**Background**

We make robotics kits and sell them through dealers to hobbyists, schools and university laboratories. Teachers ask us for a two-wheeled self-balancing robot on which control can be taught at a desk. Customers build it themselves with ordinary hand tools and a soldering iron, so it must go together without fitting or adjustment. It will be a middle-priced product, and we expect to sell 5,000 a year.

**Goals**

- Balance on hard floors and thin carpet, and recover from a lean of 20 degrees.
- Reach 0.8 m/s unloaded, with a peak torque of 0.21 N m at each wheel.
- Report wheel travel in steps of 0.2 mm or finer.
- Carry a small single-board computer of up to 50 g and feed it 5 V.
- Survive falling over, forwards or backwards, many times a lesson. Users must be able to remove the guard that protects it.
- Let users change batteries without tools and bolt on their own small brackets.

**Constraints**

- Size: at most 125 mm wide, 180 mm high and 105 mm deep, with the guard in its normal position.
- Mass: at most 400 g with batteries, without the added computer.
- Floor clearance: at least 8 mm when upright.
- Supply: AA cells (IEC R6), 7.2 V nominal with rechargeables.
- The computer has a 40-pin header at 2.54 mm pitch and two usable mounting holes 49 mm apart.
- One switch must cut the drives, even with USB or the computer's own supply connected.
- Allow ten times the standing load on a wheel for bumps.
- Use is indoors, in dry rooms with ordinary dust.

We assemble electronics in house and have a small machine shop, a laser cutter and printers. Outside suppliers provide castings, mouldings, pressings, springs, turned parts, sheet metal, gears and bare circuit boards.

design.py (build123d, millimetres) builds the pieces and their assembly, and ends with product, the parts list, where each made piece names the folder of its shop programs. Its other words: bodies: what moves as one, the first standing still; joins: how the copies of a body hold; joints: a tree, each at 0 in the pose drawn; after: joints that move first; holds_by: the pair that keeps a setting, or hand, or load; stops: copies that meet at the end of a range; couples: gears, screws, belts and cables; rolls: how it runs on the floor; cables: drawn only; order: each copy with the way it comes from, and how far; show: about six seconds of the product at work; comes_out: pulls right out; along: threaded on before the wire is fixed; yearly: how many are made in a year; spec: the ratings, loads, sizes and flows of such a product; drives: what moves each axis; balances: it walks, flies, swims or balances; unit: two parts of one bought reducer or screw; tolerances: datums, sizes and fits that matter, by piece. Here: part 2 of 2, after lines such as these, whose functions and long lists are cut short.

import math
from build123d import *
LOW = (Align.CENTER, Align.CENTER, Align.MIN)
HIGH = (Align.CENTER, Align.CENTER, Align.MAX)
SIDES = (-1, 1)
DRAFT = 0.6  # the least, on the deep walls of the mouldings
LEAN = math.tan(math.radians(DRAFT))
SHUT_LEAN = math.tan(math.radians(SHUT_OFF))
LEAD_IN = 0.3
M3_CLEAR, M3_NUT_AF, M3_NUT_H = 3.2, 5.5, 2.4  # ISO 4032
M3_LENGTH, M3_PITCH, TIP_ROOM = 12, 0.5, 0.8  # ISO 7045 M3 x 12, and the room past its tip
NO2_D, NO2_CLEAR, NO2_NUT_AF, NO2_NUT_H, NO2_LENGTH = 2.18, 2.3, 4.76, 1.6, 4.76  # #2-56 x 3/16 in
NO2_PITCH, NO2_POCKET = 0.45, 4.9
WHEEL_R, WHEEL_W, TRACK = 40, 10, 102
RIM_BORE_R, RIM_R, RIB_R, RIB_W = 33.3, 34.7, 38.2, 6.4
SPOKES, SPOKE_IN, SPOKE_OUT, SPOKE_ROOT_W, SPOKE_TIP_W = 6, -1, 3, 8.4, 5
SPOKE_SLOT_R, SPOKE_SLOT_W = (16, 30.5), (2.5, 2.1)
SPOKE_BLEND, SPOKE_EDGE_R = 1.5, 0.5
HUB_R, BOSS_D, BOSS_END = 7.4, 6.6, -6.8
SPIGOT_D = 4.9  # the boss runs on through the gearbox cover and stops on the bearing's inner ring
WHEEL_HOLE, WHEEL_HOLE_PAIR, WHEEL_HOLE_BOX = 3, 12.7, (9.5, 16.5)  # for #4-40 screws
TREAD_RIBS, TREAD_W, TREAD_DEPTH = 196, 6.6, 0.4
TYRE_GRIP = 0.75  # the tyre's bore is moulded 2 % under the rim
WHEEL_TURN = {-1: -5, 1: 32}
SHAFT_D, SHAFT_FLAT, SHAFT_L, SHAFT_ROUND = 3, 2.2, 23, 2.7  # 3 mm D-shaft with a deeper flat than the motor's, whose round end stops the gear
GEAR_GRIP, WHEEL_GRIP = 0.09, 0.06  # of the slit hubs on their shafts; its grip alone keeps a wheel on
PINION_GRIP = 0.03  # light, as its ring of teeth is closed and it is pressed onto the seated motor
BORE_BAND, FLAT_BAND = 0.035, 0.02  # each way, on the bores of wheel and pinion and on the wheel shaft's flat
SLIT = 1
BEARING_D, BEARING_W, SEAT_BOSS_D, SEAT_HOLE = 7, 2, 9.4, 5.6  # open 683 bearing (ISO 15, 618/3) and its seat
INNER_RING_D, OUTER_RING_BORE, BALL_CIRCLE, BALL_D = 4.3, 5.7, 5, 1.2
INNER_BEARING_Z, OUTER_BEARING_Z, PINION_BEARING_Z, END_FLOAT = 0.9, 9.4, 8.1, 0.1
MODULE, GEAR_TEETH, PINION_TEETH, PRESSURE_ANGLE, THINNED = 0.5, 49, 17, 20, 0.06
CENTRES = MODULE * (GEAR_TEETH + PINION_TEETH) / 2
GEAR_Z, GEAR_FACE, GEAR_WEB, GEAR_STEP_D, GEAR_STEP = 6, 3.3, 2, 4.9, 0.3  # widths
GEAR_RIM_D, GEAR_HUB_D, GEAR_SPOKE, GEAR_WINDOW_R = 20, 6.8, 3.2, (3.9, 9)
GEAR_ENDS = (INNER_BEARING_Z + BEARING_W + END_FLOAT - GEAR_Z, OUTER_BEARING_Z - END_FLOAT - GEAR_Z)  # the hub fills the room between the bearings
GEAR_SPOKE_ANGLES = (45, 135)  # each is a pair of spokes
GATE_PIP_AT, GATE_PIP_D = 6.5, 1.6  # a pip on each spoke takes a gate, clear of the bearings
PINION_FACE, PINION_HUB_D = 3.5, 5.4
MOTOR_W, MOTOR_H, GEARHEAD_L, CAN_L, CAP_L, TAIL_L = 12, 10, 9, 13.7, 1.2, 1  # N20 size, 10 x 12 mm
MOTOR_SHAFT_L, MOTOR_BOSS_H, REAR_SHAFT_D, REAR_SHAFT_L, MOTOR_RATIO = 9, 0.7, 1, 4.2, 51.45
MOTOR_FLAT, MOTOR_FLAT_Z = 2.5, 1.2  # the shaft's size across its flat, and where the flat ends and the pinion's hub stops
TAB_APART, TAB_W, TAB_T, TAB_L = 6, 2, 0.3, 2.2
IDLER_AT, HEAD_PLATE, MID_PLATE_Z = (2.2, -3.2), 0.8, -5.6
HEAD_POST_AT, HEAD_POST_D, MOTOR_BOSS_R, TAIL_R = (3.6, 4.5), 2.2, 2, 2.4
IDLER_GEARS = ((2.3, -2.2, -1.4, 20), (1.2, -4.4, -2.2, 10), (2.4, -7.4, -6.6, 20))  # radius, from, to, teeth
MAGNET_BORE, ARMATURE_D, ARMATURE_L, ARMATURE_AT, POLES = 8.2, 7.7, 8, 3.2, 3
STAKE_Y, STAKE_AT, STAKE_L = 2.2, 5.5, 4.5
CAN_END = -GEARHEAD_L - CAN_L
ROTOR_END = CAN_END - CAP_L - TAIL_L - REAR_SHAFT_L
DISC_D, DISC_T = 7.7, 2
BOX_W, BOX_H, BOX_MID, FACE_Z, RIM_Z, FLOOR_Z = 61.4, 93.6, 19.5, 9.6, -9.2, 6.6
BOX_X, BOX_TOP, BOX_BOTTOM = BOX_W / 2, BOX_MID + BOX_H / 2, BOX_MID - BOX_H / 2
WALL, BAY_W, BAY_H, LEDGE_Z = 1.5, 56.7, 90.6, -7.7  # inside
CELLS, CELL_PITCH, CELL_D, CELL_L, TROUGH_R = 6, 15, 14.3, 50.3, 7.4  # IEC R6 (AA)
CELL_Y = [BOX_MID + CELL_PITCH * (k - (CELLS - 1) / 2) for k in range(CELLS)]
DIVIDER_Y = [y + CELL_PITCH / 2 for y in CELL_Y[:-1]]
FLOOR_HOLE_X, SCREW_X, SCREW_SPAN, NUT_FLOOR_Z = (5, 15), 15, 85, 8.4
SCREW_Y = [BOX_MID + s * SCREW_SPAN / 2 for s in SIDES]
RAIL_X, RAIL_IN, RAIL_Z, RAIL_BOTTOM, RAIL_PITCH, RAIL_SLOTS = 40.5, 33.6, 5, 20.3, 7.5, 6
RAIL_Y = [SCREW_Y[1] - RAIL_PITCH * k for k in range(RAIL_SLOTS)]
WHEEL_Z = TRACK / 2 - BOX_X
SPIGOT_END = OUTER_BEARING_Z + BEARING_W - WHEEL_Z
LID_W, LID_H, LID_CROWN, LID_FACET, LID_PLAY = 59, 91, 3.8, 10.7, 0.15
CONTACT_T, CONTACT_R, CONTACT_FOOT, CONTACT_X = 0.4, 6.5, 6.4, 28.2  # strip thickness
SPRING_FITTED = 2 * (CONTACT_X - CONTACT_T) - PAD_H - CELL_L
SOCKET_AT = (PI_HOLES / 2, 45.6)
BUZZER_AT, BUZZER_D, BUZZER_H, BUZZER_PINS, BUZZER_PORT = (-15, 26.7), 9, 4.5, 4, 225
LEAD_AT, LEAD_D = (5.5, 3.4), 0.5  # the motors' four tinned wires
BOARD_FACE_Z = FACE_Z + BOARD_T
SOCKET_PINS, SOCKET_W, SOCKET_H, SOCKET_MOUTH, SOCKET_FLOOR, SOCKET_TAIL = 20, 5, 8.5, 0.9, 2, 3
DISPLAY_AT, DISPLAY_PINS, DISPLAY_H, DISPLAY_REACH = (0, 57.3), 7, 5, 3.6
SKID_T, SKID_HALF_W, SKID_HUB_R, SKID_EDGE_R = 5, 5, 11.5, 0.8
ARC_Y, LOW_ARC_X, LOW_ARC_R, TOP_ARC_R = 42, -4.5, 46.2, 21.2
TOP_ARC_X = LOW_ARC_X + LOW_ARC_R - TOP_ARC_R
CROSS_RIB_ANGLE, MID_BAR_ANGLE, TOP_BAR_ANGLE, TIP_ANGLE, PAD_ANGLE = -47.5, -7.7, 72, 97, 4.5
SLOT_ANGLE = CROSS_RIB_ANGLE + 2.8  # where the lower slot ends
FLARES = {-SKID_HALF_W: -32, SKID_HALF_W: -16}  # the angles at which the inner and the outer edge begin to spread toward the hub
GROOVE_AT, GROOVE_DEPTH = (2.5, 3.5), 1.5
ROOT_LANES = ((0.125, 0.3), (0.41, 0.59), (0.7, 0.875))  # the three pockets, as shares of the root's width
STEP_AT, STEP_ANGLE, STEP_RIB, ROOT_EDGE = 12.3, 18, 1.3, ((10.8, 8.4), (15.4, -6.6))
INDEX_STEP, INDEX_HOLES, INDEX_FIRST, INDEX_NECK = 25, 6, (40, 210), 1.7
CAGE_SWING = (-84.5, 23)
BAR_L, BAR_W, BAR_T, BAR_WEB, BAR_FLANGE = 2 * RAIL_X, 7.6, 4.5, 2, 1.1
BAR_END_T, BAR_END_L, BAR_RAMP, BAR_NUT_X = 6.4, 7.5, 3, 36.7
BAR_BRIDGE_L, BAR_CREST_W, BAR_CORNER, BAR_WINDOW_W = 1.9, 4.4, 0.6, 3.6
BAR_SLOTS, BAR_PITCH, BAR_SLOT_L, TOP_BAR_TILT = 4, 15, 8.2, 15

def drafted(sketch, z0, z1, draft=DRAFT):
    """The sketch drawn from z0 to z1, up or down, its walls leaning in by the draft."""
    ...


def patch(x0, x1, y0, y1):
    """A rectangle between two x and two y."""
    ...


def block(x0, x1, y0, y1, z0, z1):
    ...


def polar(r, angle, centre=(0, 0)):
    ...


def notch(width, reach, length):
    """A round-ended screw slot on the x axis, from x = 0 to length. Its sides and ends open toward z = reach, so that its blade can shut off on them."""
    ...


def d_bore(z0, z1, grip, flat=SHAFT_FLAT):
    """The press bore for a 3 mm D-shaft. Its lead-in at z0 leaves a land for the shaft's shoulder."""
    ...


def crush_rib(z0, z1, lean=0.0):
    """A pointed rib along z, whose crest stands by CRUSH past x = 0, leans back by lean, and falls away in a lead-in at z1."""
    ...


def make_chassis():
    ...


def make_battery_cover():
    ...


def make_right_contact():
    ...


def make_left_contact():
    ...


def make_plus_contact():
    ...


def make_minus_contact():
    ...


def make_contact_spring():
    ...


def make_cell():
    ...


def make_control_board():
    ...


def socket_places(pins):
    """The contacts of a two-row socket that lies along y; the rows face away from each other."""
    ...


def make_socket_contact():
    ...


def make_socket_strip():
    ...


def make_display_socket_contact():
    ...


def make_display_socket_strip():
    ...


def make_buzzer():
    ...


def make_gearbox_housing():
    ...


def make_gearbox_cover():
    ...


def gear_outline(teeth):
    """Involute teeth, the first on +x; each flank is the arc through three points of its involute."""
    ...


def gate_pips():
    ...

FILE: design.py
def make_output_gear():
    inner, outer = GEAR_ENDS
    with BuildPart() as gear:
        extrude(gear_outline(GEAR_TEETH), GEAR_FACE / 2, both=True)
        with BuildSketch(*[Plane.XY.offset(s * GEAR_FACE / 2) for s in SIDES]):
            Circle(GEAR_RIM_D / 2)
        extrude(amount=(GEAR_FACE - GEAR_WEB) / 2, both=True, mode=Mode.SUBTRACT)

        # Hub, stepped at each end to meet only the bearing's inner ring
        for d, step in ((GEAR_HUB_D, GEAR_STEP), (GEAR_STEP_D, 0)):
            with Locations((0, 0, inner + step)):
                Cylinder(d / 2, outer - inner - 2 * step, align=LOW)
        with BuildSketch() as windows:
            Circle(GEAR_WINDOW_R[1])
            Circle(GEAR_WINDOW_R[0], mode=Mode.SUBTRACT)
            for angle in GEAR_SPOKE_ANGLES:
                Rectangle(GEAR_RIM_D, GEAR_SPOKE, rotation=angle, mode=Mode.SUBTRACT)
            fillet(windows.vertices(), 0.9)
        extrude(amount=GEAR_FACE / 2, both=True, mode=Mode.SUBTRACT)
        with Locations([(*p, GEAR_WEB / 2) for p in gate_pips()]):
            Cone(GATE_PIP_D / 2 + 0.1, GATE_PIP_D / 2, outer - GEAR_WEB / 2, align=LOW)
        slit = patch(-SLIT / 2 - 0.04, SLIT / 2 + 0.04, -GEAR_WINDOW_R[0] - 1, 0)
        add(drafted(slit, inner, 0, DRAFT * outer / -inner) + drafted(slit, outer, 0), mode=Mode.SUBTRACT)
        add(d_bore(inner, outer, GEAR_GRIP), mode=Mode.SUBTRACT)
    return gear.part


def make_pinion():
    reach, end = PINION_FACE / 2, GEAR_Z - MOTOR_FLAT_Z
    with BuildPart() as pinion:
        extrude(gear_outline(PINION_TEETH), reach, both=True)
        with Locations((0, 0, -reach)):
            Cone(PINION_HUB_D / 2 - 0.05, PINION_HUB_D / 2, end - reach, align=HIGH)
        with BuildSketch():
            Polygon((-SLIT / 2, 0), (-SLIT / 2, -1.6), (-0.8, -2.5), (0.8, -2.5), (SLIT / 2, -1.6), (SLIT / 2, 0), align=None)
        extrude(amount=end, both=True, mode=Mode.SUBTRACT)
        add(block(-0.8, 0.8, -PINION_HUB_D, -2.4, -end, -reach), mode=Mode.SUBTRACT)
        add(d_bore(-end, reach, PINION_GRIP, MOTOR_FLAT), mode=Mode.SUBTRACT)
    return pinion.part


def make_wheel_shaft():
    with BuildPart() as shaft:
        Cylinder(SHAFT_D / 2, SHAFT_L, align=LOW)
        chamfer(shaft.edges().filter_by(GeomType.CIRCLE), LEAD_IN)
        add(block(-SHAFT_D, SHAFT_D, SHAFT_FLAT - SHAFT_D / 2, SHAFT_D, SHAFT_ROUND, SHAFT_L), mode=Mode.SUBTRACT)
    return shaft.part


def make_inner_ring():
    with BuildPart() as ring:
        Cylinder(INNER_RING_D / 2, BEARING_W, align=LOW)
        Hole(SHAFT_D / 2, BEARING_W)
        with Locations((0, 0, BEARING_W / 2)):
            Torus(BALL_CIRCLE / 2, BALL_D / 2 + 0.01, mode=Mode.SUBTRACT)
    return ring.part


def make_outer_ring():
    with BuildPart() as ring:  # with its balls and cage
        Cylinder(BEARING_D / 2, BEARING_W, align=LOW)
        Hole(OUTER_RING_BORE / 2, BEARING_W)
        with Locations((0, 0, BEARING_W / 2)):
            Torus(BALL_CIRCLE / 2, BALL_D / 2)
    return ring.part


# ---------------------------------------------------------------- wheel

def make_wheel():
    with BuildPart() as wheel:
        # Rim, with the rib that keeps the tyre on
        with BuildSketch(Plane.XZ):
            for s in SIDES:
                Polygon((RIM_BORE_R - 0.1, 0), (RIB_R, 0), (RIB_R - 0.05, s * RIB_W / 2), (RIM_R + 0.03, s * RIB_W / 2), (RIM_R, s * WHEEL_W / 2),
                        (RIM_BORE_R, s * WHEEL_W / 2), align=None)
                # The rib is cored from both sides
                Polygon((RIM_R + 0.1, s * 0.8), (RIB_R - 1.4, s * 0.8), (RIB_R - 1.3, s * RIB_W / 2), (RIM_R + 0.03, s * RIB_W / 2), align=None, mode=Mode.SUBTRACT)
        revolve(axis=Axis.Z)

        # Six tapered spokes, blended into hub and rim
        with BuildSketch(mode=Mode.PRIVATE) as gaps:
            Circle(RIM_BORE_R + 0.4)
            with PolarLocations(0, SPOKES):
                Polygon((0, -SPOKE_ROOT_W / 2), (RIM_R, -SPOKE_TIP_W / 2), (RIM_R, SPOKE_TIP_W / 2), (0, SPOKE_ROOT_W / 2), align=None, mode=Mode.SUBTRACT)
            fillet(gaps.vertices().filter_by(lambda v: math.hypot(v.X, v.Y) > RIM_BORE_R), 2.8)
            fillet(gaps.vertices().filter_by(lambda v: math.hypot(v.X, v.Y) < 2 * HUB_R and abs(v.X) > 1), 1.8)
            fillet(gaps.vertices().filter_by(lambda v: math.hypot(v.X, v.Y) < 2 * HUB_R and abs(v.X) < 0.1), 0.7)
        with BuildSketch(mode=Mode.PRIVATE) as slots:
            with PolarLocations(0, SPOKES):
                Polygon(*[(r, s * w / 2) for s in SIDES for r, w in list(zip(SPOKE_SLOT_R, SPOKE_SLOT_W))[::-s]], align=None)
            fillet(slots.vertices(), 0.7)
        with BuildPart() as spokes:
            with BuildSketch(Plane.XZ):
                add(patch(0, RIM_BORE_R + 0.8, SPOKE_IN, SPOKE_OUT + SPOKE_BLEND))
                with Locations((0, SPOKE_OUT + WHEEL_W / 2)):
                    RectangleRounded(2 * RIM_BORE_R + 0.4, WHEEL_W, SPOKE_BLEND + 0.5, mode=Mode.SUBTRACT)
            revolve(axis=Axis.Z)
            for sketch in (gaps.sketch, slots.sketch):
                add(drafted(sketch, SPOKE_OUT + SPOKE_BLEND, 0, 1) + drafted(sketch, SPOKE_IN, 0, 4.5), mode=Mode.SUBTRACT)
            face = spokes.faces().filter_by(Plane.XY).filter_by_position(Axis.Z, SPOKE_OUT - 0.01, SPOKE_OUT + 0.01)[0]
            fillet([e for wire in face.inner_wires() for e in wire.edges()], SPOKE_EDGE_R)

        # Boss and spigot with a slit D-bore, and the mounting holes
        with Locations((0, 0, SPOKE_IN)):
            Cone(BOSS_D / 2 - 0.1, BOSS_D / 2, SPOKE_IN - BOSS_END, align=HIGH)
        with Locations((0, 0, BOSS_END)):
            Cone(SPIGOT_D / 2, SPIGOT_D / 2 + 0.03, BOSS_END - SPIGOT_END, align=HIGH)
        with BuildSketch():
            with GridLocations(WHEEL_HOLE_PAIR, 0, 2, 1):
                Circle(WHEEL_HOLE / 2)
            with GridLocations(*WHEEL_HOLE_BOX, 2, 2):
                Circle(WHEEL_HOLE / 2)
        extrude(amount=SPOKE_OUT, both=True, mode=Mode.SUBTRACT)
        slit = patch(-SLIT / 2 - 0.09, SLIT / 2 + 0.09, -HUB_R - 2, 0)
        add(drafted(slit, SPIGOT_END, 0) + drafted(slit, SPOKE_OUT, 0, DRAFT * -SPIGOT_END / SPOKE_OUT), mode=Mode.SUBTRACT)
        add(d_bore(SPIGOT_END, SPOKE_OUT, WHEEL_GRIP), mode=Mode.SUBTRACT)
    return wheel.part


def make_tyre():
    root = WHEEL_R - TREAD_DEPTH
    with BuildPart() as tyre:
        with BuildSketch(Plane.XZ) as carcass:
            add(patch(RIM_R - TYRE_GRIP, root - 0.05, -WHEEL_W / 2, WHEEL_W / 2))
            fillet(carcass.vertices().group_by(Axis.X)[-1], (WHEEL_W - TREAD_W) / 2 - 0.05)
            chamfer(carcass.vertices().group_by(Axis.X)[0], TYRE_GRIP + 0.2)
            add(patch(RIM_BORE_R, RIB_R - TYRE_GRIP, -RIB_W / 2, RIB_W / 2), mode=Mode.SUBTRACT)
        revolve(axis=Axis.Z)
        with BuildSketch():
            Polygon(*[polar(r, 360 * (k + f) / TREAD_RIBS) for k in range(TREAD_RIBS) for r, f in ((WHEEL_R, -0.2), (WHEEL_R, 0.2), (root, 0.5))], align=None)
            Circle(root - 0.5, mode=Mode.SUBTRACT)
        extrude(amount=TREAD_W / 2, both=True)
    return tyre.part


# ---------------------------------------------------------------- gearmotor (bought)

def small_gear(radius, z0, z1, teeth):
    with BuildPart(mode=Mode.PRIVATE) as gear:
        with BuildSketch(Plane.XY.offset(z0)):
            Polygon(*[polar(radius - 0.3 * (k % 2), 180 * k / teeth) for k in range(2 * teeth)], align=None)
        extrude(amount=z1 - z0)
    return gear.part


def motor_section():
    with BuildSketch(mode=Mode.PRIVATE) as section:
        Circle(MOTOR_W / 2)
        Rectangle(MOTOR_H, 2 * MOTOR_W, mode=Mode.INTERSECT)
    return section.sketch


def make_gearhead():
    with BuildPart() as head:
        with BuildSketch(*[Plane.XY.offset(z) for z in (-HEAD_PLATE, MID_PLATE_Z, -GEARHEAD_L)]):
            RectangleRounded(MOTOR_H, MOTOR_W, 0.5)
        extrude(amount=HEAD_PLATE)
        with Locations([(s * HEAD_POST_AT[0], s * HEAD_POST_AT[1]) for s in SIDES]):
            Cylinder(HEAD_POST_D / 2, GEARHEAD_L, align=HIGH)
        Cylinder(MOTOR_BOSS_R, MOTOR_BOSS_H, align=LOW)
        Hole(SHAFT_D / 2 + 0.02, GEARHEAD_L)
        with Locations([(s * IDLER_AT[0], s * IDLER_AT[1]) for s in SIDES]):
            Hole(0.5, GEARHEAD_L)
    return head.part


def make_idler():
    with BuildPart() as idler:  # the gearhead's inner stages
        Cylinder(0.5, GEARHEAD_L, align=HIGH)
        add([small_gear(*gear) for gear in IDLER_GEARS])
    return idler.part


def make_output_shaft():
    end = MOTOR_BOSS_H + MOTOR_SHAFT_L
    with BuildPart() as shaft:
        with Locations((0, 0, MID_PLATE_Z)):
            Cylinder(SHAFT_D / 2, end - MID_PLATE_Z, align=LOW)
        chamfer(shaft.edges().sort_by(Axis.Z)[-1], 0.2)
        add(block(-SHAFT_D, SHAFT_D, MOTOR_FLAT - SHAFT_D / 2, SHAFT_D, MOTOR_FLAT_Z, end), mode=Mode.SUBTRACT)
        add(small_gear(2.55, -4.6, -2.8, 22))
    return shaft.part


def make_motor_can():
    with BuildPart() as can:
        with Locations((0, 0, -GEARHEAD_L)):
            add(extrude(motor_section(), -CAN_L, mode=Mode.PRIVATE))
        fillet(can.edges().group_by(Axis.Z)[-1], 0.5)
        with Locations((0, 0, CAN_END)):
            Cylinder(MAGNET_BORE / 2, ARMATURE_AT + ARMATURE_L + 0.3, align=LOW, mode=Mode.SUBTRACT)
            Hole(REAR_SHAFT_D / 2 + 0.02, CAN_L)
        add(block(4, MOTOR_H, -0.8, 0.8, CAN_END, CAN_END + 1.6), mode=Mode.SUBTRACT)
        with Locations([(s * MOTOR_H / 2, w * STAKE_Y, -GEARHEAD_L - STAKE_AT) for s in SIDES for w in SIDES]):
            Box(0.2, 0.4, STAKE_L, mode=Mode.SUBTRACT)  # stakes that hold the magnets
    return can.part


def make_brush_cap():
    with BuildPart() as cap:
        with Locations((0, 0, CAN_END)):
            add(extrude(motor_section(), -CAP_L, mode=Mode.PRIVATE))
            Cylinder(TAIL_R, CAP_L + TAIL_L, align=HIGH)
            Hole(REAR_SHAFT_D / 2 + 0.02, CAP_L + TAIL_L)
        add(block(4.2, MOTOR_H / 2, -0.8, 0.8, CAN_END, CAN_END + 1.6))
        with Locations([(0, s * TAB_APART / 2, CAN_END) for s in SIDES]):
            Box(TAB_W, TAB_T, CAP_L, align=HIGH, mode=Mode.SUBTRACT)
    return cap.part


def make_motor_tab():
    with BuildPart() as tab:
        with Locations((0, 0, CAN_END)):
            Box(TAB_W, TAB_T, CAP_L + TAB_L, align=HIGH)
    return tab.part


def make_rotor():
    with BuildPart() as rotor:
        with BuildSketch(Plane.XY.offset(CAN_END + ARMATURE_AT)):
            Circle(ARMATURE_D / 2)
            with PolarLocations(ARMATURE_D / 2 - 0.35, POLES):
                Rectangle(2, 1.2, mode=Mode.SUBTRACT)
        extrude(amount=ARMATURE_L)
        with Locations((0, 0, CAN_END + 0.3)):
            Cylinder(1.2, ARMATURE_AT - 0.2, align=LOW)  # commutator
        with Locations((0, 0, ROTOR_END)):
            Cylinder(REAR_SHAFT_D / 2, MID_PLATE_Z - 0.1 - ROTOR_END, align=LOW)
        add(small_gear(1.3, 0.2 - GEARHEAD_L, MID_PLATE_Z - 0.1, 11))
    return rotor.part


def make_encoder_disc():
    with BuildPart() as disc:
        Cylinder(DISC_D / 2, DISC_T, align=LOW)
        Hole(REAR_SHAFT_D / 2 - 0.01, DISC_T)
    return disc.part


# ---------------------------------------------------------------- cage

def low_arc(offset, angle):
    return polar(LOW_ARC_R + offset, angle, (LOW_ARC_X, ARC_Y))


def top_arc(offset, angle):
    return polar(TOP_ARC_R + offset, angle, (TOP_ARC_X, ARC_Y))


def skid_band(inner, outer, start, end=None):
    """A strip along the skid between two offsets, from an angle of the low arc to another, or on to a round end at the tip."""
    with BuildSketch(mode=Mode.PRIVATE) as band:
        with BuildLine():
            Line(low_arc(inner, start), low_arc(outer, start))
            for offset in (inner, outer):
                CenterArc((LOW_ARC_X, ARC_Y), LOW_ARC_R + offset, start, (end or 0) - start)
                if end is None:
                    CenterArc((TOP_ARC_X, ARC_Y), TOP_ARC_R + offset, 0, TIP_ANGLE)
            if end is None:
                CenterArc(top_arc(0, TIP_ANGLE), outer, TIP_ANGLE, 180)
            else:
                Line(low_arc(inner, end), low_arc(outer, end))
        make_face()
    return band.sketch


def flare(offset):
    """Where the arc that leaves the skid's edge runs into the hub, tangent to both."""
    start, inward, side = Vector(low_arc(offset, FLARES[offset])), Vector(polar(-1, FLARES[offset])), math.copysign(1, offset)
    radius = (SKID_HUB_R ** 2 - start.length ** 2) / (2 * (start.dot(inward) + side * SKID_HUB_R))
    return (start + inward * radius).normalized() * -side * SKID_HUB_R


def make_skid():
    half, back = SKID_T / 2, polar(1, CROSS_RIB_ANGLE - 90)
    with BuildPart() as skid:
        with BuildSketch(mode=Mode.PRIVATE) as outline:
            with BuildLine():
                for offset, angle in FLARES.items():
                    TangentArc(low_arc(offset, angle), flare(offset), tangent=polar(1, angle - 90))
                    CenterArc((LOW_ARC_X, ARC_Y), LOW_ARC_R + offset, angle, -angle)
                    CenterArc((TOP_ARC_X, ARC_Y), TOP_ARC_R + offset, 0, TIP_ANGLE)
                CenterArc(top_arc(0, TIP_ANGLE), SKID_HALF_W, TIP_ANGLE, 180)
                ThreePointArc(flare(-SKID_HALF_W), (-SKID_HUB_R, 0), flare(SKID_HALF_W))
            make_face()
        add(drafted(outline.sketch, 0, half, 3) + drafted(outline.sketch, 0, -half, 3))
        fillet(skid.edges().group_by(Axis.Z)[0] + skid.edges().group_by(Axis.Z)[-1], SKID_EDGE_R)

        # The hub is half as thick, so that a flipped skid lies in the same plane
        with Locations(Rotation(0, 0, STEP_ANGLE)):
            add(block(-2 * SKID_HUB_R, STEP_AT, -20, 20, 0, half), mode=Mode.SUBTRACT)

        # Grooves beside the slots, and three pockets at the root, from both faces
        with BuildSketch(mode=Mode.PRIVATE) as coring:
            add(skid_band(-GROOVE_AT[1], GROOVE_AT[1], CROSS_RIB_ANGLE + 0.7))
            add(skid_band(-GROOVE_AT[0], GROOVE_AT[0], CROSS_RIB_ANGLE), mode=Mode.SUBTRACT)
            for lane in ROOT_LANES:
                starts = [low_arc(SKID_HALF_W * (2 * f - 1), CROSS_RIB_ANGLE - 0.7) for f in lane]
                ends = [Vector(ROOT_EDGE[0]) * (1 - f) + Vector(ROOT_EDGE[1]) * f for f in lane]
                with BuildLine():
                    for start, end in zip(starts, ends):
                        TangentArc(start, end, tangent=back)
                    Line(*starts)
                    Line(*ends)
                make_face()
            with Locations(Rotation(0, 0, STEP_ANGLE)):
                add(patch(0, STEP_AT + STEP_RIB, -20, 20), mode=Mode.SUBTRACT)
        for s in SIDES:
            extrude(coring.sketch.moved(Location((0, 0, s * half))), GROOVE_DEPTH, dir=(0, 0, -s), mode=Mode.SUBTRACT)

        # Slots and the hole for the crossbars; pivot and scalloped index holes in the hub
        with BuildSketch():
            add(skid_band(-M3_CLEAR / 2, M3_CLEAR / 2, MID_BAR_ANGLE + PAD_ANGLE))
            add(skid_band(-M3_CLEAR / 2, M3_CLEAR / 2, SLOT_ANGLE, MID_BAR_ANGLE - PAD_ANGLE))
            with Locations((0, 0), low_arc(0, MID_BAR_ANGLE), low_arc(0, SLOT_ANGLE)):
                Circle(M3_CLEAR / 2)
            for first in INDEX_FIRST:
                with PolarLocations(RAIL_PITCH, INDEX_HOLES, first, INDEX_STEP * INDEX_HOLES):
                    Circle(M3_CLEAR / 2)
                SlotArc(Edge.make_circle(RAIL_PITCH, start_angle=first, end_angle=first + INDEX_STEP * (INDEX_HOLES - 1)), INDEX_NECK)
        extrude(amount=half, both=True, mode=Mode.SUBTRACT)
    return skid.part


def bar_notches(way):
    """The half bores in the crossbar's ends that open toward that side of z. They take turns along the screw, which so lies in a closed hole."""
    tip, bridge = BAR_L / 2 + SKID_T - M3_LENGTH - TIP_ROOM, BAR_NUT_X + BAR_BRIDGE_L
    spans = [(tip, BAR_NUT_X - M3_NUT_H), (bridge, BAR_L / 2 + 0.1)] if way > 0 else [(BAR_NUT_X - 0.2, bridge + 0.1)]
    return [notch(M3_CLEAR, way * (BAR_END_T / 2 + 0.1), end - start).moved(Location((s * start, 0, 0), (0, 0, 90 - 90 * s))) for start, end in spans for s in SIDES]


def bar_pockets():
    """The nut pockets in the crossbar's ends: open toward -z, with a vee floor that sets the nut on the screw's axis, and a window over its corner."""
    half, corner = M3_NUT_AF / 2 + 0.1, M3_NUT_AF / math.sqrt(3) + 0.05
    top, inner, outer = BAR_END_T / 2, BAR_NUT_X - M3_NUT_H - 0.9, BAR_NUT_X + 0.04
    floor = lambda y: (y, corner - abs(y) / math.sqrt(3))
    with BuildPart(mode=Mode.PRIVATE) as pockets:
        with BuildSketch(Plane.YZ):
            side = [(half + 0.06, -top), floor(half), floor(BAR_WINDOW_W / 2 + 0.02), (BAR_WINDOW_W / 2, top)]
            Polygon(*side, *[(-y, z) for y, z in side[::-1]], align=None)
        extrude(amount=BAR_L, both=True)
        with BuildSketch(Plane.XZ):
            ends = [(inner, -top), (outer, -top), (outer - BAR_END_T * LEAN, top), (inner + BAR_END_T * SHUT_LEAN, top)]
            for s in SIDES:
                Polygon(*[(s * x, z) for x, z in ends[::s]], align=None)
        extrude(amount=BAR_W, both=True, mode=Mode.INTERSECT)
    return pockets.solids()


def make_crossbar():
    end = BAR_L / 2 - BAR_END_L
    with BuildPart() as bar:
        with BuildSketch(mode=Mode.PRIVATE) as plan:
            Rectangle(BAR_L, BAR_W)
            chamfer(plan.vertices(), BAR_CORNER)
        add(drafted(plan.sketch, 0, BAR_END_T / 2) + drafted(plan.sketch, 0, -BAR_END_T / 2))

        # The ends stand proud of the beam, with chamfered crests
        with BuildSketch(Plane.YZ):
            for s in SIDES:
                for w in SIDES:
                    Polygon((s * BAR_CREST_W / 2, w * BAR_END_T / 2), (s * BAR_W / 2, w * BAR_T / 2), (s * BAR_W / 2, w * BAR_END_T / 2), align=None)
        extrude(amount=BAR_L, both=True, mode=Mode.SUBTRACT)
        with BuildSketch(Plane.XZ):
            for s in SIDES:
                Polygon((-end, s * BAR_END_T / 2), (BAR_RAMP - end, s * BAR_T / 2), (end - BAR_RAMP, s * BAR_T / 2), (end, s * BAR_END_T / 2), align=None)
        extrude(amount=BAR_W, both=True, mode=Mode.SUBTRACT)
        with BuildSketch(mode=Mode.PRIVATE) as channel:
            RectangleRounded(2 * (end - BAR_RAMP) - 1, BAR_W - 2 * BAR_FLANGE, 1)
        for s in SIDES:
            add(drafted(channel.sketch, s * BAR_T / 2, s * BAR_WEB / 2, 3), mode=Mode.SUBTRACT)
        with BuildSketch():
            with GridLocations(BAR_PITCH, 0, BAR_SLOTS, 1):
                SlotOverall(BAR_SLOT_L, M3_CLEAR)
            with GridLocations(BAR_PITCH, 0, BAR_SLOTS - 1, 1):
                Circle(M3_CLEAR / 2)
        extrude(amount=BAR_WEB, both=True, mode=Mode.SUBTRACT)

        # Screw holes, and nut pockets whose crush ribs keep the nuts in
        add(bar_pockets() + bar_notches(1) + bar_notches(-1), mode=Mode.SUBTRACT)
        with Locations([Location((s * (BAR_NUT_X - M3_NUT_H / 2), w * M3_NUT_AF / 2), -90 * w) for s in SIDES for w in SIDES]):
            add(crush_rib(BAR_T / 2 - 0.3, -BAR_T / 2 + 0.5))
    return bar.part


# ---------------------------------------------------------------- fasteners

def pan_screw(d, length, head_d, head_h):
    with BuildPart() as screw:
        with BuildSketch(Plane.XZ):
            with BuildLine():
                Polyline((0.29 * head_d, head_h), (0, head_h), (0, -length), (0.38 * d, -length), (d / 2, 0.12 * d - length), (d / 2, 0), (head_d / 2, 0), (head_d / 2, 0.42 * head_h))
                TangentArc((head_d / 2, 0.42 * head_h), (0.29 * head_d, head_h), tangent=(0, 1))
            make_face()
        revolve(axis=Axis.Z)
        with BuildPart(mode=Mode.SUBTRACT):  # cross recess
            with Locations((0, 0, head_h)):
                Box(head_d, 0.22 * d, head_h, align=HIGH)
                Box(0.22 * d, head_d, head_h, align=HIGH)
                Cone(0.15 * d, 0.52 * d, 0.7 * head_h, align=HIGH, mode=Mode.INTERSECT)
    return screw.part


def hex_nut(d, across, height):
    with BuildPart() as nut:
        with BuildSketch():
            RegularPolygon(across / 2, 6, major_radius=False)
        extrude(amount=height)
        with BuildPart(mode=Mode.INTERSECT) as blank:
            Cylinder(0.58 * across, height, align=LOW)
            chamfer(blank.edges().filter_by(GeomType.CIRCLE), 0.07 * across)
        Hole(d / 2, height)
    return nut.part


def make_cage_screw():
    return pan_screw(3, M3_LENGTH, 5.6, 2.4)


def make_cage_nut():
    return hex_nut(3, M3_NUT_AF, M3_NUT_H)


def make_board_screw():
    return pan_screw(NO2_D, NO2_LENGTH, 4.1, 1.6)


def make_board_nut():
    return hex_nut(NO2_D, NO2_NUT_AF, NO2_NUT_H)


# ---------------------------------------------------------------- places

BODY = Location((0, 0, WHEEL_R), (90, 0, 0))  # the chassis frame
GEARBOX = {s: Plane((s * BOX_X, 0, WHEEL_R), x_dir=(0, -1, 0), z_dir=(s, 0, 0)).location for s in SIDES}

AXLE = {s: GEARBOX[s] * Rot(0, 0, WHEEL_TURN[s]) for s in SIDES}
MOTOR = {s: GEARBOX[s] * Pos(CENTRES, 0, 0) for s in SIDES}
PINION = {s: MOTOR[s] * Rot(0, 0, -WHEEL_TURN[s] * GEAR_TEETH / PINION_TEETH) for s in SIDES}
PIVOT_Z = WHEEL_R + RAIL_Y[1]
BARS = [(w * y, PIVOT_Z + z, tilt) for w in SIDES for (y, z), tilt in ((low_arc(0, MID_BAR_ANGLE), -w * 90), (top_arc(0, TOP_BAR_ANGLE), -w * TOP_BAR_TILT))]
BAR_PLACES = [Location((0, y, z), (tilt, 0, 0)) for y, z, tilt in BARS]
SOCKET_PLACE = BODY * Pos(*SOCKET_AT, BOARD_FACE_Z)
DISPLAY_PLACE = BODY * Location((*DISPLAY_AT, BOARD_FACE_Z), 90)
HUB_SCREWS = [(s, y) for s in SIDES for y in RAIL_Y[:2]]


def contact_place(side, y):
    return BODY * Plane((side * CONTACT_X, y, 0), x_dir=(0, side, 0), z_dir=(-side, 0, 0)).location


def along_x(side, x, y=0):
    """A frame at x on that side, its z pointing outward and its x up the chassis frame's z."""
    return Plane((side * x, y, 0), x_dir=(0, 0, 1), z_dir=(side, 0, 0)).location


if __name__ == "__main__":
    housing, gearbox_cover, wheel, tyre, skid, crossbar = make_gearbox_housing(), make_gearbox_cover(), make_wheel(), make_tyre(), make_skid(), make_crossbar()
    gear, pinion, shaft, inner_ring, outer_ring = make_output_gear(), make_pinion(), make_wheel_shaft(), make_inner_ring(), make_outer_ring()
    gearhead, idler, output_shaft, can, cap, tab = make_gearhead(), make_idler(), make_output_shaft(), make_motor_can(), make_brush_cap(), make_motor_tab()
    rotor, disc, cell, spring, right_contact, left_contact = make_rotor(), make_encoder_disc(), make_cell(), make_contact_spring(), make_right_contact(), make_left_contact()
    cage_screw, cage_nut, board_screw, board_nut = make_cage_screw(), make_cage_nut(), make_board_screw(), make_board_nut()
    socket_contact, display_contact = make_socket_contact(), make_display_socket_contact()
    minus_ends = [contact_place(1 - 2 * (k % 2), y) for k, y in enumerate(CELL_Y)]
    bearings = [(a[s], z) for s in SIDES for a, z in ((AXLE, INNER_BEARING_Z), (AXLE, OUTER_BEARING_Z), (PINION, PINION_BEARING_Z))]
    board_screws = [(s * SCREW_X, y) for s in SIDES for y in SCREW_Y]
    assembly = Compound(children=[
        BODY * make_chassis(),  # Chassis-1
        BODY * make_battery_cover(),  # Battery cover-1
        *[contact_place(1, y) * right_contact for y in DIVIDER_Y[::2]],  # Right contact
        *[contact_place(-1, y) * left_contact for y in DIVIDER_Y[1::2]],  # Left contact
        contact_place(-1, CELL_Y[0]) * make_plus_contact(),  # Plus contact-1
        contact_place(-1, CELL_Y[-1]) * make_minus_contact(),  # Minus contact-1
        *[end * Pos(0, 0, CONTACT_T) * spring for end in minus_ends],  # Contact spring
        *[end * Pos(0, 0, CONTACT_T + SPRING_FITTED) * cell for end in minus_ends],  # Cell
        BODY * Pos(0, 0, FACE_Z) * make_control_board(),  # Control board-1
        SOCKET_PLACE * make_socket_strip(),  # Socket strip-1
        *[SOCKET_PLACE * place * socket_contact for place in socket_places(SOCKET_PINS)],  # Socket contact
        DISPLAY_PLACE * make_display_socket_strip(),  # Display socket strip-1
        *[DISPLAY_PLACE * place * display_contact for place in socket_places(DISPLAY_PINS)],  # Display socket contact
        BODY * Pos(*BUZZER_AT, BOARD_FACE_Z) * make_buzzer(),  # Buzzer-1
        *[BODY * Pos(x, y, BOARD_FACE_Z) * board_screw for x, y in board_screws],  # Board screw
        *[BODY * Pos(x, y, NUT_FLOOR_Z - NO2_NUT_H) * board_nut for x, y in board_screws],  # Board nut
        *[MOTOR[s] * gearhead for s in SIDES],  # Gearhead frame
        *[MOTOR[s] * Pos(w * IDLER_AT[0], w * IDLER_AT[1]) * idler for s in SIDES for w in SIDES],  # Gearhead idler
        *[PINION[s] * output_shaft for s in SIDES],  # Gearhead shaft
        *[MOTOR[s] * can for s in SIDES],  # Motor can
        *[MOTOR[s] * cap for s in SIDES],  # Motor brush cap
        *[MOTOR[s] * Pos(0, w * TAB_APART / 2) * tab for s in SIDES for w in SIDES],  # Motor terminal
        *[MOTOR[s] * rotor for s in SIDES],  # Motor rotor
        *[MOTOR[s] * Pos(0, 0, ROTOR_END) * disc for s in SIDES],  # Encoder disc
        *[GEARBOX[s] * housing for s in SIDES],  # Gearbox housing
        *[GEARBOX[s] * gearbox_cover for s in SIDES],  # Gearbox cover
        *[place * Pos(0, 0, z) * outer_ring for place, z in bearings],  # Bearing outer ring
        *[place * Pos(0, 0, z) * inner_ring for place, z in bearings],  # Bearing inner ring
        *[PINION[s] * Pos(0, 0, GEAR_Z) * pinion for s in SIDES],  # Pinion
        *[AXLE[s] * Pos(0, 0, GEAR_Z) * gear for s in SIDES],  # Output gear
        *[AXLE[s] * Pos(0, 0, WHEEL_Z + SPOKE_OUT - SHAFT_L) * shaft for s in SIDES],  # Wheel shaft
        *[AXLE[s] * Pos(0, 0, WHEEL_Z) * wheel for s in SIDES],  # Wheel
        *[AXLE[s] * Pos(0, 0, WHEEL_Z) * tyre for s in SIDES],  # Tyre
        *[Plane((s * (RAIL_X + SKID_T / 2), 0, PIVOT_Z), x_dir=(0, w, 0), z_dir=(w, 0, 0)).location * skid for s in SIDES for w in SIDES],  # Skid
        *[place * crossbar for place in BAR_PLACES],  # Crossbar
        *[BODY * along_x(s, RAIL_X + SKID_T, y) * cage_screw for s, y in HUB_SCREWS],  # Cage screw
        *[place * along_x(s, RAIL_X + SKID_T) * cage_screw for place in BAR_PLACES for s in SIDES],  # Cage screw
        *[BODY * along_x(s, RAIL_X - WALL - M3_NUT_H, y) * cage_nut for s, y in HUB_SCREWS],  # Cage nut
        *[place * along_x(s, BAR_NUT_X - M3_NUT_H) * cage_nut for place in BAR_PLACES for s in SIDES],  # Cage nut
    ])


# ---------------------------------------------------------------- product

def copies(name, *numbers):
    return [f"{name}-{n}" for n in numbers]


def moulded(folder, material="ABS", finish="black plastic"):
    return {"folder": folder, "material": material, "finish": finish}


def stamped(folder):
    return {"folder": folder, "material": "steel DC01", "finish": "nickel"}


def unit_part(unit, material, finish, grams, **more):
    return {"bought": unit, "material": material, "finish": finish, "grams": grams, **more}


def no2_thread(male, length):
    return [{"male": male, "d": NO2_D, "pitch": NO2_PITCH, "from": [0, 0, 0], "to": [0, 0, length]}]


def body_point(x, y, z):
    """A point of the chassis frame in the product's."""
    return [x, -z, WHEEL_R + y]


GEARMOTOR = f"micro metal gear motor 10 x 12 mm, 6 V 1.5 A at stall, with spur gearbox {MOTOR_RATIO}:1 and extended rear shaft"
BEARING = "open ball bearing 618/3, 3 x 7 x 2"
STALL_TORQUE = 0.21  # N m at each wheel
DISPLAY_SOCKET = "14-way low socket, two rows at 2.54 mm, surface-mount"
SOCKETS = {"Socket": range(1, 2 * SOCKET_PINS + 1), "Display socket": range(1, 2 * DISPLAY_PINS + 1)}
SOCKET = "40-way socket for a Raspberry Pi, two rows at 2.54 mm, through-hole"
DRIVE_SIDES = (("left", -1, 1), ("right", 1, 2))
DOUBLES = copies("Right contact", 1, 2, 3) + copies("Left contact", 1, 2)
SPRING_SEATS = ["Right contact-1", "Left contact-1", "Right contact-2", "Left contact-2", "Right contact-3", "Minus contact-1"]
FRONT, BACK = [0, 1, 0], [0, -1, 0]
CAGE_HALVES = (("rear", -1, 1), ("front", 1, 2))
INDEX_SCREW_OUT = 360 * (M3_LENGTH + 1) / M3_PITCH


def put(names, way=None, travel=30, **more):
    return {"put": [names] if isinstance(names, str) else names, **({"from": way, "travel": travel} if way else {}), **more}


def contact_steps():
    steps = []
    for k, plate in enumerate(SPRING_SEATS):
        steps += [{"group": f"contact {k + 1}", "steps": [put(plate), put(f"Contact spring-{k + 1}", [2 * (k % 2) - 1, 0, 0], 10)]},
                  put(f"@contact {k + 1}", FRONT if plate in DOUBLES else BACK)]
    return steps + [put("Plus contact-1", BACK)]


def drive_steps(side, s, n):
    out, inward, first = [s, 0, 0], [-s, 0, 0], 3 * n - 2
    bearing = lambda k: [f"Bearing outer ring-{k}", f"Bearing inner ring-{k}"]
    unit = [f"{part}-{n}" for part in ("Gearhead frame", "Gearhead shaft", "Motor can", "Motor brush cap", "Motor rotor")]
    unit += copies("Gearhead idler", 2 * n - 1, 2 * n) + copies("Motor terminal", 2 * n - 1, 2 * n)
    return [
        {"group": f"{side} motor", "steps": [put(unit), put(f"Encoder disc-{n}", inward, 10)]},
        put(f"@{side} motor", BACK),
        put(f"Gearbox housing-{n}", turn={"at": body_point(s * BOX_X, 0, RIM_Z), "axis": [0, 0, s], "angle": 25}, path=[[s * 0.4, 0.9, 0], [s * 30, 0, 0]]),
        put(bearing(first), out),
        put(f"Pinion-{n}", out),
        {"group": f"{side} cover", "steps": [put(f"Gearbox cover-{n}"), put(bearing(first + 1), inward, 15), put(bearing(first + 2), inward, 15)]},
        {"group": f"{side} wheel", "steps": [put(f"Wheel-{n}"), put(f"Tyre-{n}", out, 15)]},
        # The shaft stands on its round end while gear and wheel are pressed home, with the cover's bearing between them
        {"group": f"{side} axle", "steps": [put(f"Wheel shaft-{n}"), put(f"Output gear-{n}", out), put(f"@{side} cover", out), put(f"@{side} wheel", out)]},
        put(f"@{side} axle", out),
    ]


def cage_steps():
    steps = [put(copies("Cage nut", 1, 2, 3, 4), BACK)]
    for s, inner, outer, screws in ((-1, 1, 2, (1, 2)), (1, 4, 3, (3, 4))):
        steps += [put(f"Skid-{inner}", [s, 0, 0]), put(f"Skid-{outer}", [s, 0, 0]), put(copies("Cage screw", *screws), [s, 0, 0])]
    for k, (y, z, tilt) in enumerate(BARS):
        left, right = 5 + 2 * k, 6 + 2 * k
        steps += [{"group": f"bar {k + 1}", "steps": [put(f"Crossbar-{k + 1}"), put(copies("Cage nut", left, right), [0, *polar(1, tilt - 90)], 10)]},
                  put(f"@bar {k + 1}", [0, math.copysign(1, y), 0]), put(f"Cage screw-{left}", [-1, 0, 0]), put(f"Cage screw-{right}", [1, 0, 0])]
    return steps


product = {
    "name": "Two-wheeled balancing robot",
    "yearly": 5000,
    "pieces": {
        "Chassis": moulded("chassis"),
        "Battery cover": moulded("battery_cover"),
        "Right contact": stamped("right_contact"),
        "Left contact": stamped("left_contact"),
        "Plus contact": stamped("plus_contact"),
        "Minus contact": stamped("minus_contact"),
        "Contact spring": {"folder": "contact_spring", "material": "beryllium copper", "finish": "nickel"},
        "Cell": {"bought": "CELL AA", "grams": 26.5},  # NiMH, 1.2 V
        "Control board": {"folder": "control_board", "material": "FR4", "finish": "black plastic"},
        "Socket strip": unit_part(SOCKET, "PBT-GF30", "black plastic", 1.5),
        "Socket contact": unit_part(SOCKET, "phosphor bronze", "gold", 0.007),
        "Display socket strip": unit_part(DISPLAY_SOCKET, "PBT-GF30", "black plastic", 0.5),
        "Display socket contact": unit_part(DISPLAY_SOCKET, "phosphor bronze", "tin", 0.006),
        "Buzzer": unit_part("magnetic buzzer 9 mm, 5 V, side port", "PBT-GF30", "black plastic", 0.7),
        "Board screw": unit_part("pan head machine screw #2-56 x 3/16 in", "steel", "zinc steel", 0.27, threads=no2_thread(True, -NO2_LENGTH)),
        "Board nut": unit_part("hex nut #2-56", "steel", "zinc steel", 0.2, threads=no2_thread(False, NO2_NUT_H)),
        "Gearhead frame": unit_part(GEARMOTOR, "brass", "brass", 2.1),
        "Gearhead idler": unit_part(GEARMOTOR, "steel", "steel", 0.25),
        "Gearhead shaft": unit_part(GEARMOTOR, "steel", "steel", 0.9),
        "Motor can": unit_part(GEARMOTOR, "steel", "zinc steel", 3.9),
        "Motor brush cap": unit_part(GEARMOTOR, "PA6", "black plastic", 0.26),
        "Motor terminal": unit_part(GEARMOTOR, "brass", "tin", 0.02),
        "Motor rotor": unit_part(GEARMOTOR, "steel", "steel", 1.8),
        "Encoder disc": {"bought": "magnetic encoder disc 7.7 x 2, six poles", "material": "bonded ferrite", "finish": "dark grey plastic", "grams": 0.3},
        "Gearbox housing": moulded("gearbox_housing"),
        "Gearbox cover": moulded("gearbox_cover"),
        "Bearing outer ring": unit_part(BEARING, "steel", "steel", 0.22),
        "Bearing inner ring": unit_part(BEARING, "steel", "steel", 0.1),
        "Pinion": moulded("pinion", "acetal (POM)", "white plastic"),
        "Output gear": moulded("output_gear", "acetal (POM)", "white plastic"),
        "Wheel shaft": {"folder": "wheel_shaft", "material": "stainless steel 303", "finish": "stainless steel"},
        "Wheel": moulded("wheel", finish="white plastic"),
        "Tyre": moulded("tyre", "silicone", "black rubber"),
        "Skid": moulded("skid"),
        "Crossbar": moulded("crossbar"),
        "Cage screw": {"bought": "ISO7045 M3x12"},
        "Cage nut": {"bought": "ISO4032 M3"},
    },
    "bodies": {
        "body": ["Chassis-1"],
        **{f"{side} wheel": [f"Wheel-{n}", f"Tyre-{n}", f"Wheel shaft-{n}", f"Output gear-{n}", *copies("Bearing inner ring", 3 * n - 2, 3 * n - 1)] for side, s, n in DRIVE_SIDES},
        **{f"{side} pinion": [f"Pinion-{n}", f"Gearhead shaft-{n}", f"Bearing inner ring-{3 * n}"] for side, s, n in DRIVE_SIDES},
        **{f"{side} rotor": [f"Motor rotor-{n}", f"Encoder disc-{n}"] for side, s, n in DRIVE_SIDES},
        **{f"{side} index screw": [f"Cage screw-{2 * n - 1}"] for side, s, n in DRIVE_SIDES},
        # The crossbars can also be slid along the skids' slots and turned; they stand clamped at one place
        **{f"{end} cage": copies("Skid", n, n + 2) + copies("Crossbar", 2 * n - 1, 2 * n) + [f"Cage {part}-{4 * n + k}" for part in ("screw", "nut") for k in (1, 2, 3, 4)]
           for end, w, n in CAGE_HALVES},
    },
    "joins": [
        ["Battery cover-1", "Chassis-1", "snap"],
        *[[plate, "Chassis-1", "press"] for plate in DOUBLES],
        *[[f"Contact spring-{k + 1}", plate, "crimp"] for k, plate in enumerate(SPRING_SEATS)],  # the collar, drawn straight, is flared over the end coil
        *[[f"{part}-1", "Control board-1", "solder"] for part in ("Plus contact", "Minus contact", "Buzzer")],
        *[[f"{socket} contact-{k}", other, how] for socket, ways in SOCKETS.items() for k in ways for other, how in ((f"{socket} strip-1", "press"), ("Control board-1", "solder"))],
        *[join for n in (1, 2) for join in (
            [f"Gearbox housing-{n}", "Chassis-1", "snap"], [f"Gearbox cover-{n}", f"Gearbox housing-{n}", "snap"],
            [f"Bearing outer ring-{3 * n - 2}", f"Gearbox housing-{n}", "press"],
            [f"Bearing outer ring-{3 * n - 1}", f"Gearbox cover-{n}", "press"], [f"Bearing outer ring-{3 * n}", f"Gearbox cover-{n}", "press"],
            [f"Encoder disc-{n}", f"Motor rotor-{n}", "press"], [f"Pinion-{n}", f"Gearhead shaft-{n}", "press"],
            [f"Output gear-{n}", f"Wheel shaft-{n}", "press"], [f"Wheel-{n}", f"Wheel shaft-{n}", "press"],
            [f"Tyre-{n}", f"Wheel-{n}", "press"])],  # the tyre is stretched over the rim's rib
    ],
    "joints": [
        *[{"name": f"{side} {part}", "type": "hinge", "on": "body", "moves": f"{side} {part}", "at": body_point(s * x, 0, z), "axis": [1, 0, 0]}
          for side, s, n in DRIVE_SIDES for part, x, z in (("wheel", BOX_X + GEAR_Z, 0), ("pinion", BOX_X, CENTRES), ("rotor", BOX_X + CAN_END, CENTRES))],
        *[{"name": f"{side} index screw", "type": "screw", "on": "body", "moves": f"{side} index screw", "at": body_point(s * (RAIL_X - WALL), RAIL_Y[0], 0), "axis": [s, 0, 0],
           "pitch": M3_PITCH, "range": [0, INDEX_SCREW_OUT], "comes_out": True} for side, s, n in DRIVE_SIDES],
        # With the index screws out and the pivot screws eased, each half of the cage swings to another pair of index holes
        *[{"name": f"{end} cage", "type": "hinge", "on": "body", "moves": f"{end} cage", "at": [0, 0, PIVOT_Z], "axis": [w, 0, 0], "range": list(CAGE_SWING),
           "after": {f"{side} index screw": INDEX_SCREW_OUT for side, s, _ in DRIVE_SIDES}, "holds_by": ["Cage screw-1", f"Skid-{n}"]} for end, w, n in CAGE_HALVES],
    ],
    "stops": [{"joint": f"{end} cage", "at": at, "between": pair} for end, w, n in CAGE_HALVES
              for at, pair in zip(CAGE_SWING, ([f"Cage screw-{4 * n + 1}", "Tyre-1"], [f"Skid-{n}", f"Skid-{3 - n}"]))],
    "couples": [couple for side, s, n in DRIVE_SIDES for couple in (
        {"follows": f"{side} pinion", "drive": f"{side} wheel", "ratio": -GEAR_TEETH / PINION_TEETH, "between": [f"Pinion-{n}", f"Output gear-{n}"]},
        {"follows": f"{side} rotor", "drive": f"{side} pinion", "ratio": MOTOR_RATIO, "between": [f"Motor rotor-{n}", f"Gearhead shaft-{n}"], "unit": True})],
    # At 6 V the gearmotor gives 0.073 N m at stall and 650 rpm unloaded, through 49:17; a quarter of stall steadily
    "drives": [{"joint": f"{side} wheel", "by": [f"Motor can-{n}", f"Motor rotor-{n}"], "rated": 0.05, "peak": STALL_TORQUE, "speed": 1350} for side, s, n in DRIVE_SIDES],
    "balances": True,
    "rolls": {"along": [0, 1, 0], "wheels": [[f"{side} wheel", f"Tyre-{n}"] for side, s, n in DRIVE_SIDES]},
    # Rails: six NiMH cells give 7.2 V (9 V alkaline), 3 A steadily and 5 A through a stall, by the two soldered contacts, a resettable fuse (holds 3 A, trips by 6 A),
    # a reverse-polarity transistor and the power switch (VSW). A step-down converter makes 5 V, 2 A from VSW for the controller, the Hall sensors, the buzzer and the socket;
    # USB (fused at 0.5 A) takes over only while it is off. Ideal diodes keep USB and the computer's own supply from VSW. A linear regulator makes 3.3 V for gyro and compass.
    # Each motor (1.8 A at stall on 7.2 V) hangs on a DRV8838 bridge (1.8 A, self-protecting) on VSW by two tinned wires. Its encoder is two Hall sensors on the board, under the disc.
    # The slide switch turns VSW on and off; while it is on, the power button stops and restarts it. So either alone cuts the drives. There is no brake, fan or harness.
    "cables": [{"d": LEAD_D, "finish": "tin", "through": [["body", body_point(s * LEAD_AT[0], w * LEAD_AT[1], z), BACK] for z in (FACE_Z + 0.5, CENTRES)]} for s in SIDES for w in SIDES],
    "order": [
        put("Chassis-1"),
        *contact_steps(),
        {"group": "board", "steps": [put("Control board-1"), *[put([f"{socket} strip-1", *copies(f"{socket} contact", *ways)], BACK, 10) for socket, ways in SOCKETS.items()],
                                     put("Buzzer-1", BACK, 10)]},
        put("@board", BACK),
        put(copies("Board nut", 1, 2, 3, 4), FRONT),
        put(copies("Board screw", 1, 2, 3, 4), BACK),
        *[step for drive in DRIVE_SIDES for step in drive_steps(*drive)],
        put(copies("Cell", *range(1, CELLS + 1)), FRONT),
        put("Battery cover-1", turn={"at": body_point(0, BOX_MID - LID_H / 2, RIM_Z), "axis": [-1, 0, 0], "angle": 14}, path=[[0, 0.6, 2], [0, 30, 0]]),
        *cage_steps(),
    ],
    "show": [{"light": True, "seconds": 0.5}] + [{"move": {"roll": roll}, "seconds": seconds} for roll, seconds in ((260, 2), (-60, 2), (25, 0.8), (-10, 0.6), (0, 0.6))],
    "tolerances": {
        **{piece: {"features": [{"at": [0, 0, 0], "d": SHAFT_D - grip, "size": [-BORE_BAND, BORE_BAND]}]} for piece, grip in (("Wheel", WHEEL_GRIP), ("Pinion", PINION_GRIP))},
        "Wheel shaft": {"features": [{"at": [0, -SHAFT_D / 2, SHAFT_L / 2], "size": "h6"}, {"at": [0, SHAFT_FLAT - SHAFT_D / 2, SHAFT_L / 2], "place": FLAT_BAND}]},
    },
    "spec": {"grams": 360, "size": [TRACK + WHEEL_W, None, None], "volts": 7.2,  # 200 g, and six cells
             "loads": [{"joint": f"{side} wheel", "newton_metres": STALL_TORQUE} for side, s, n in DRIVE_SIDES]},
}
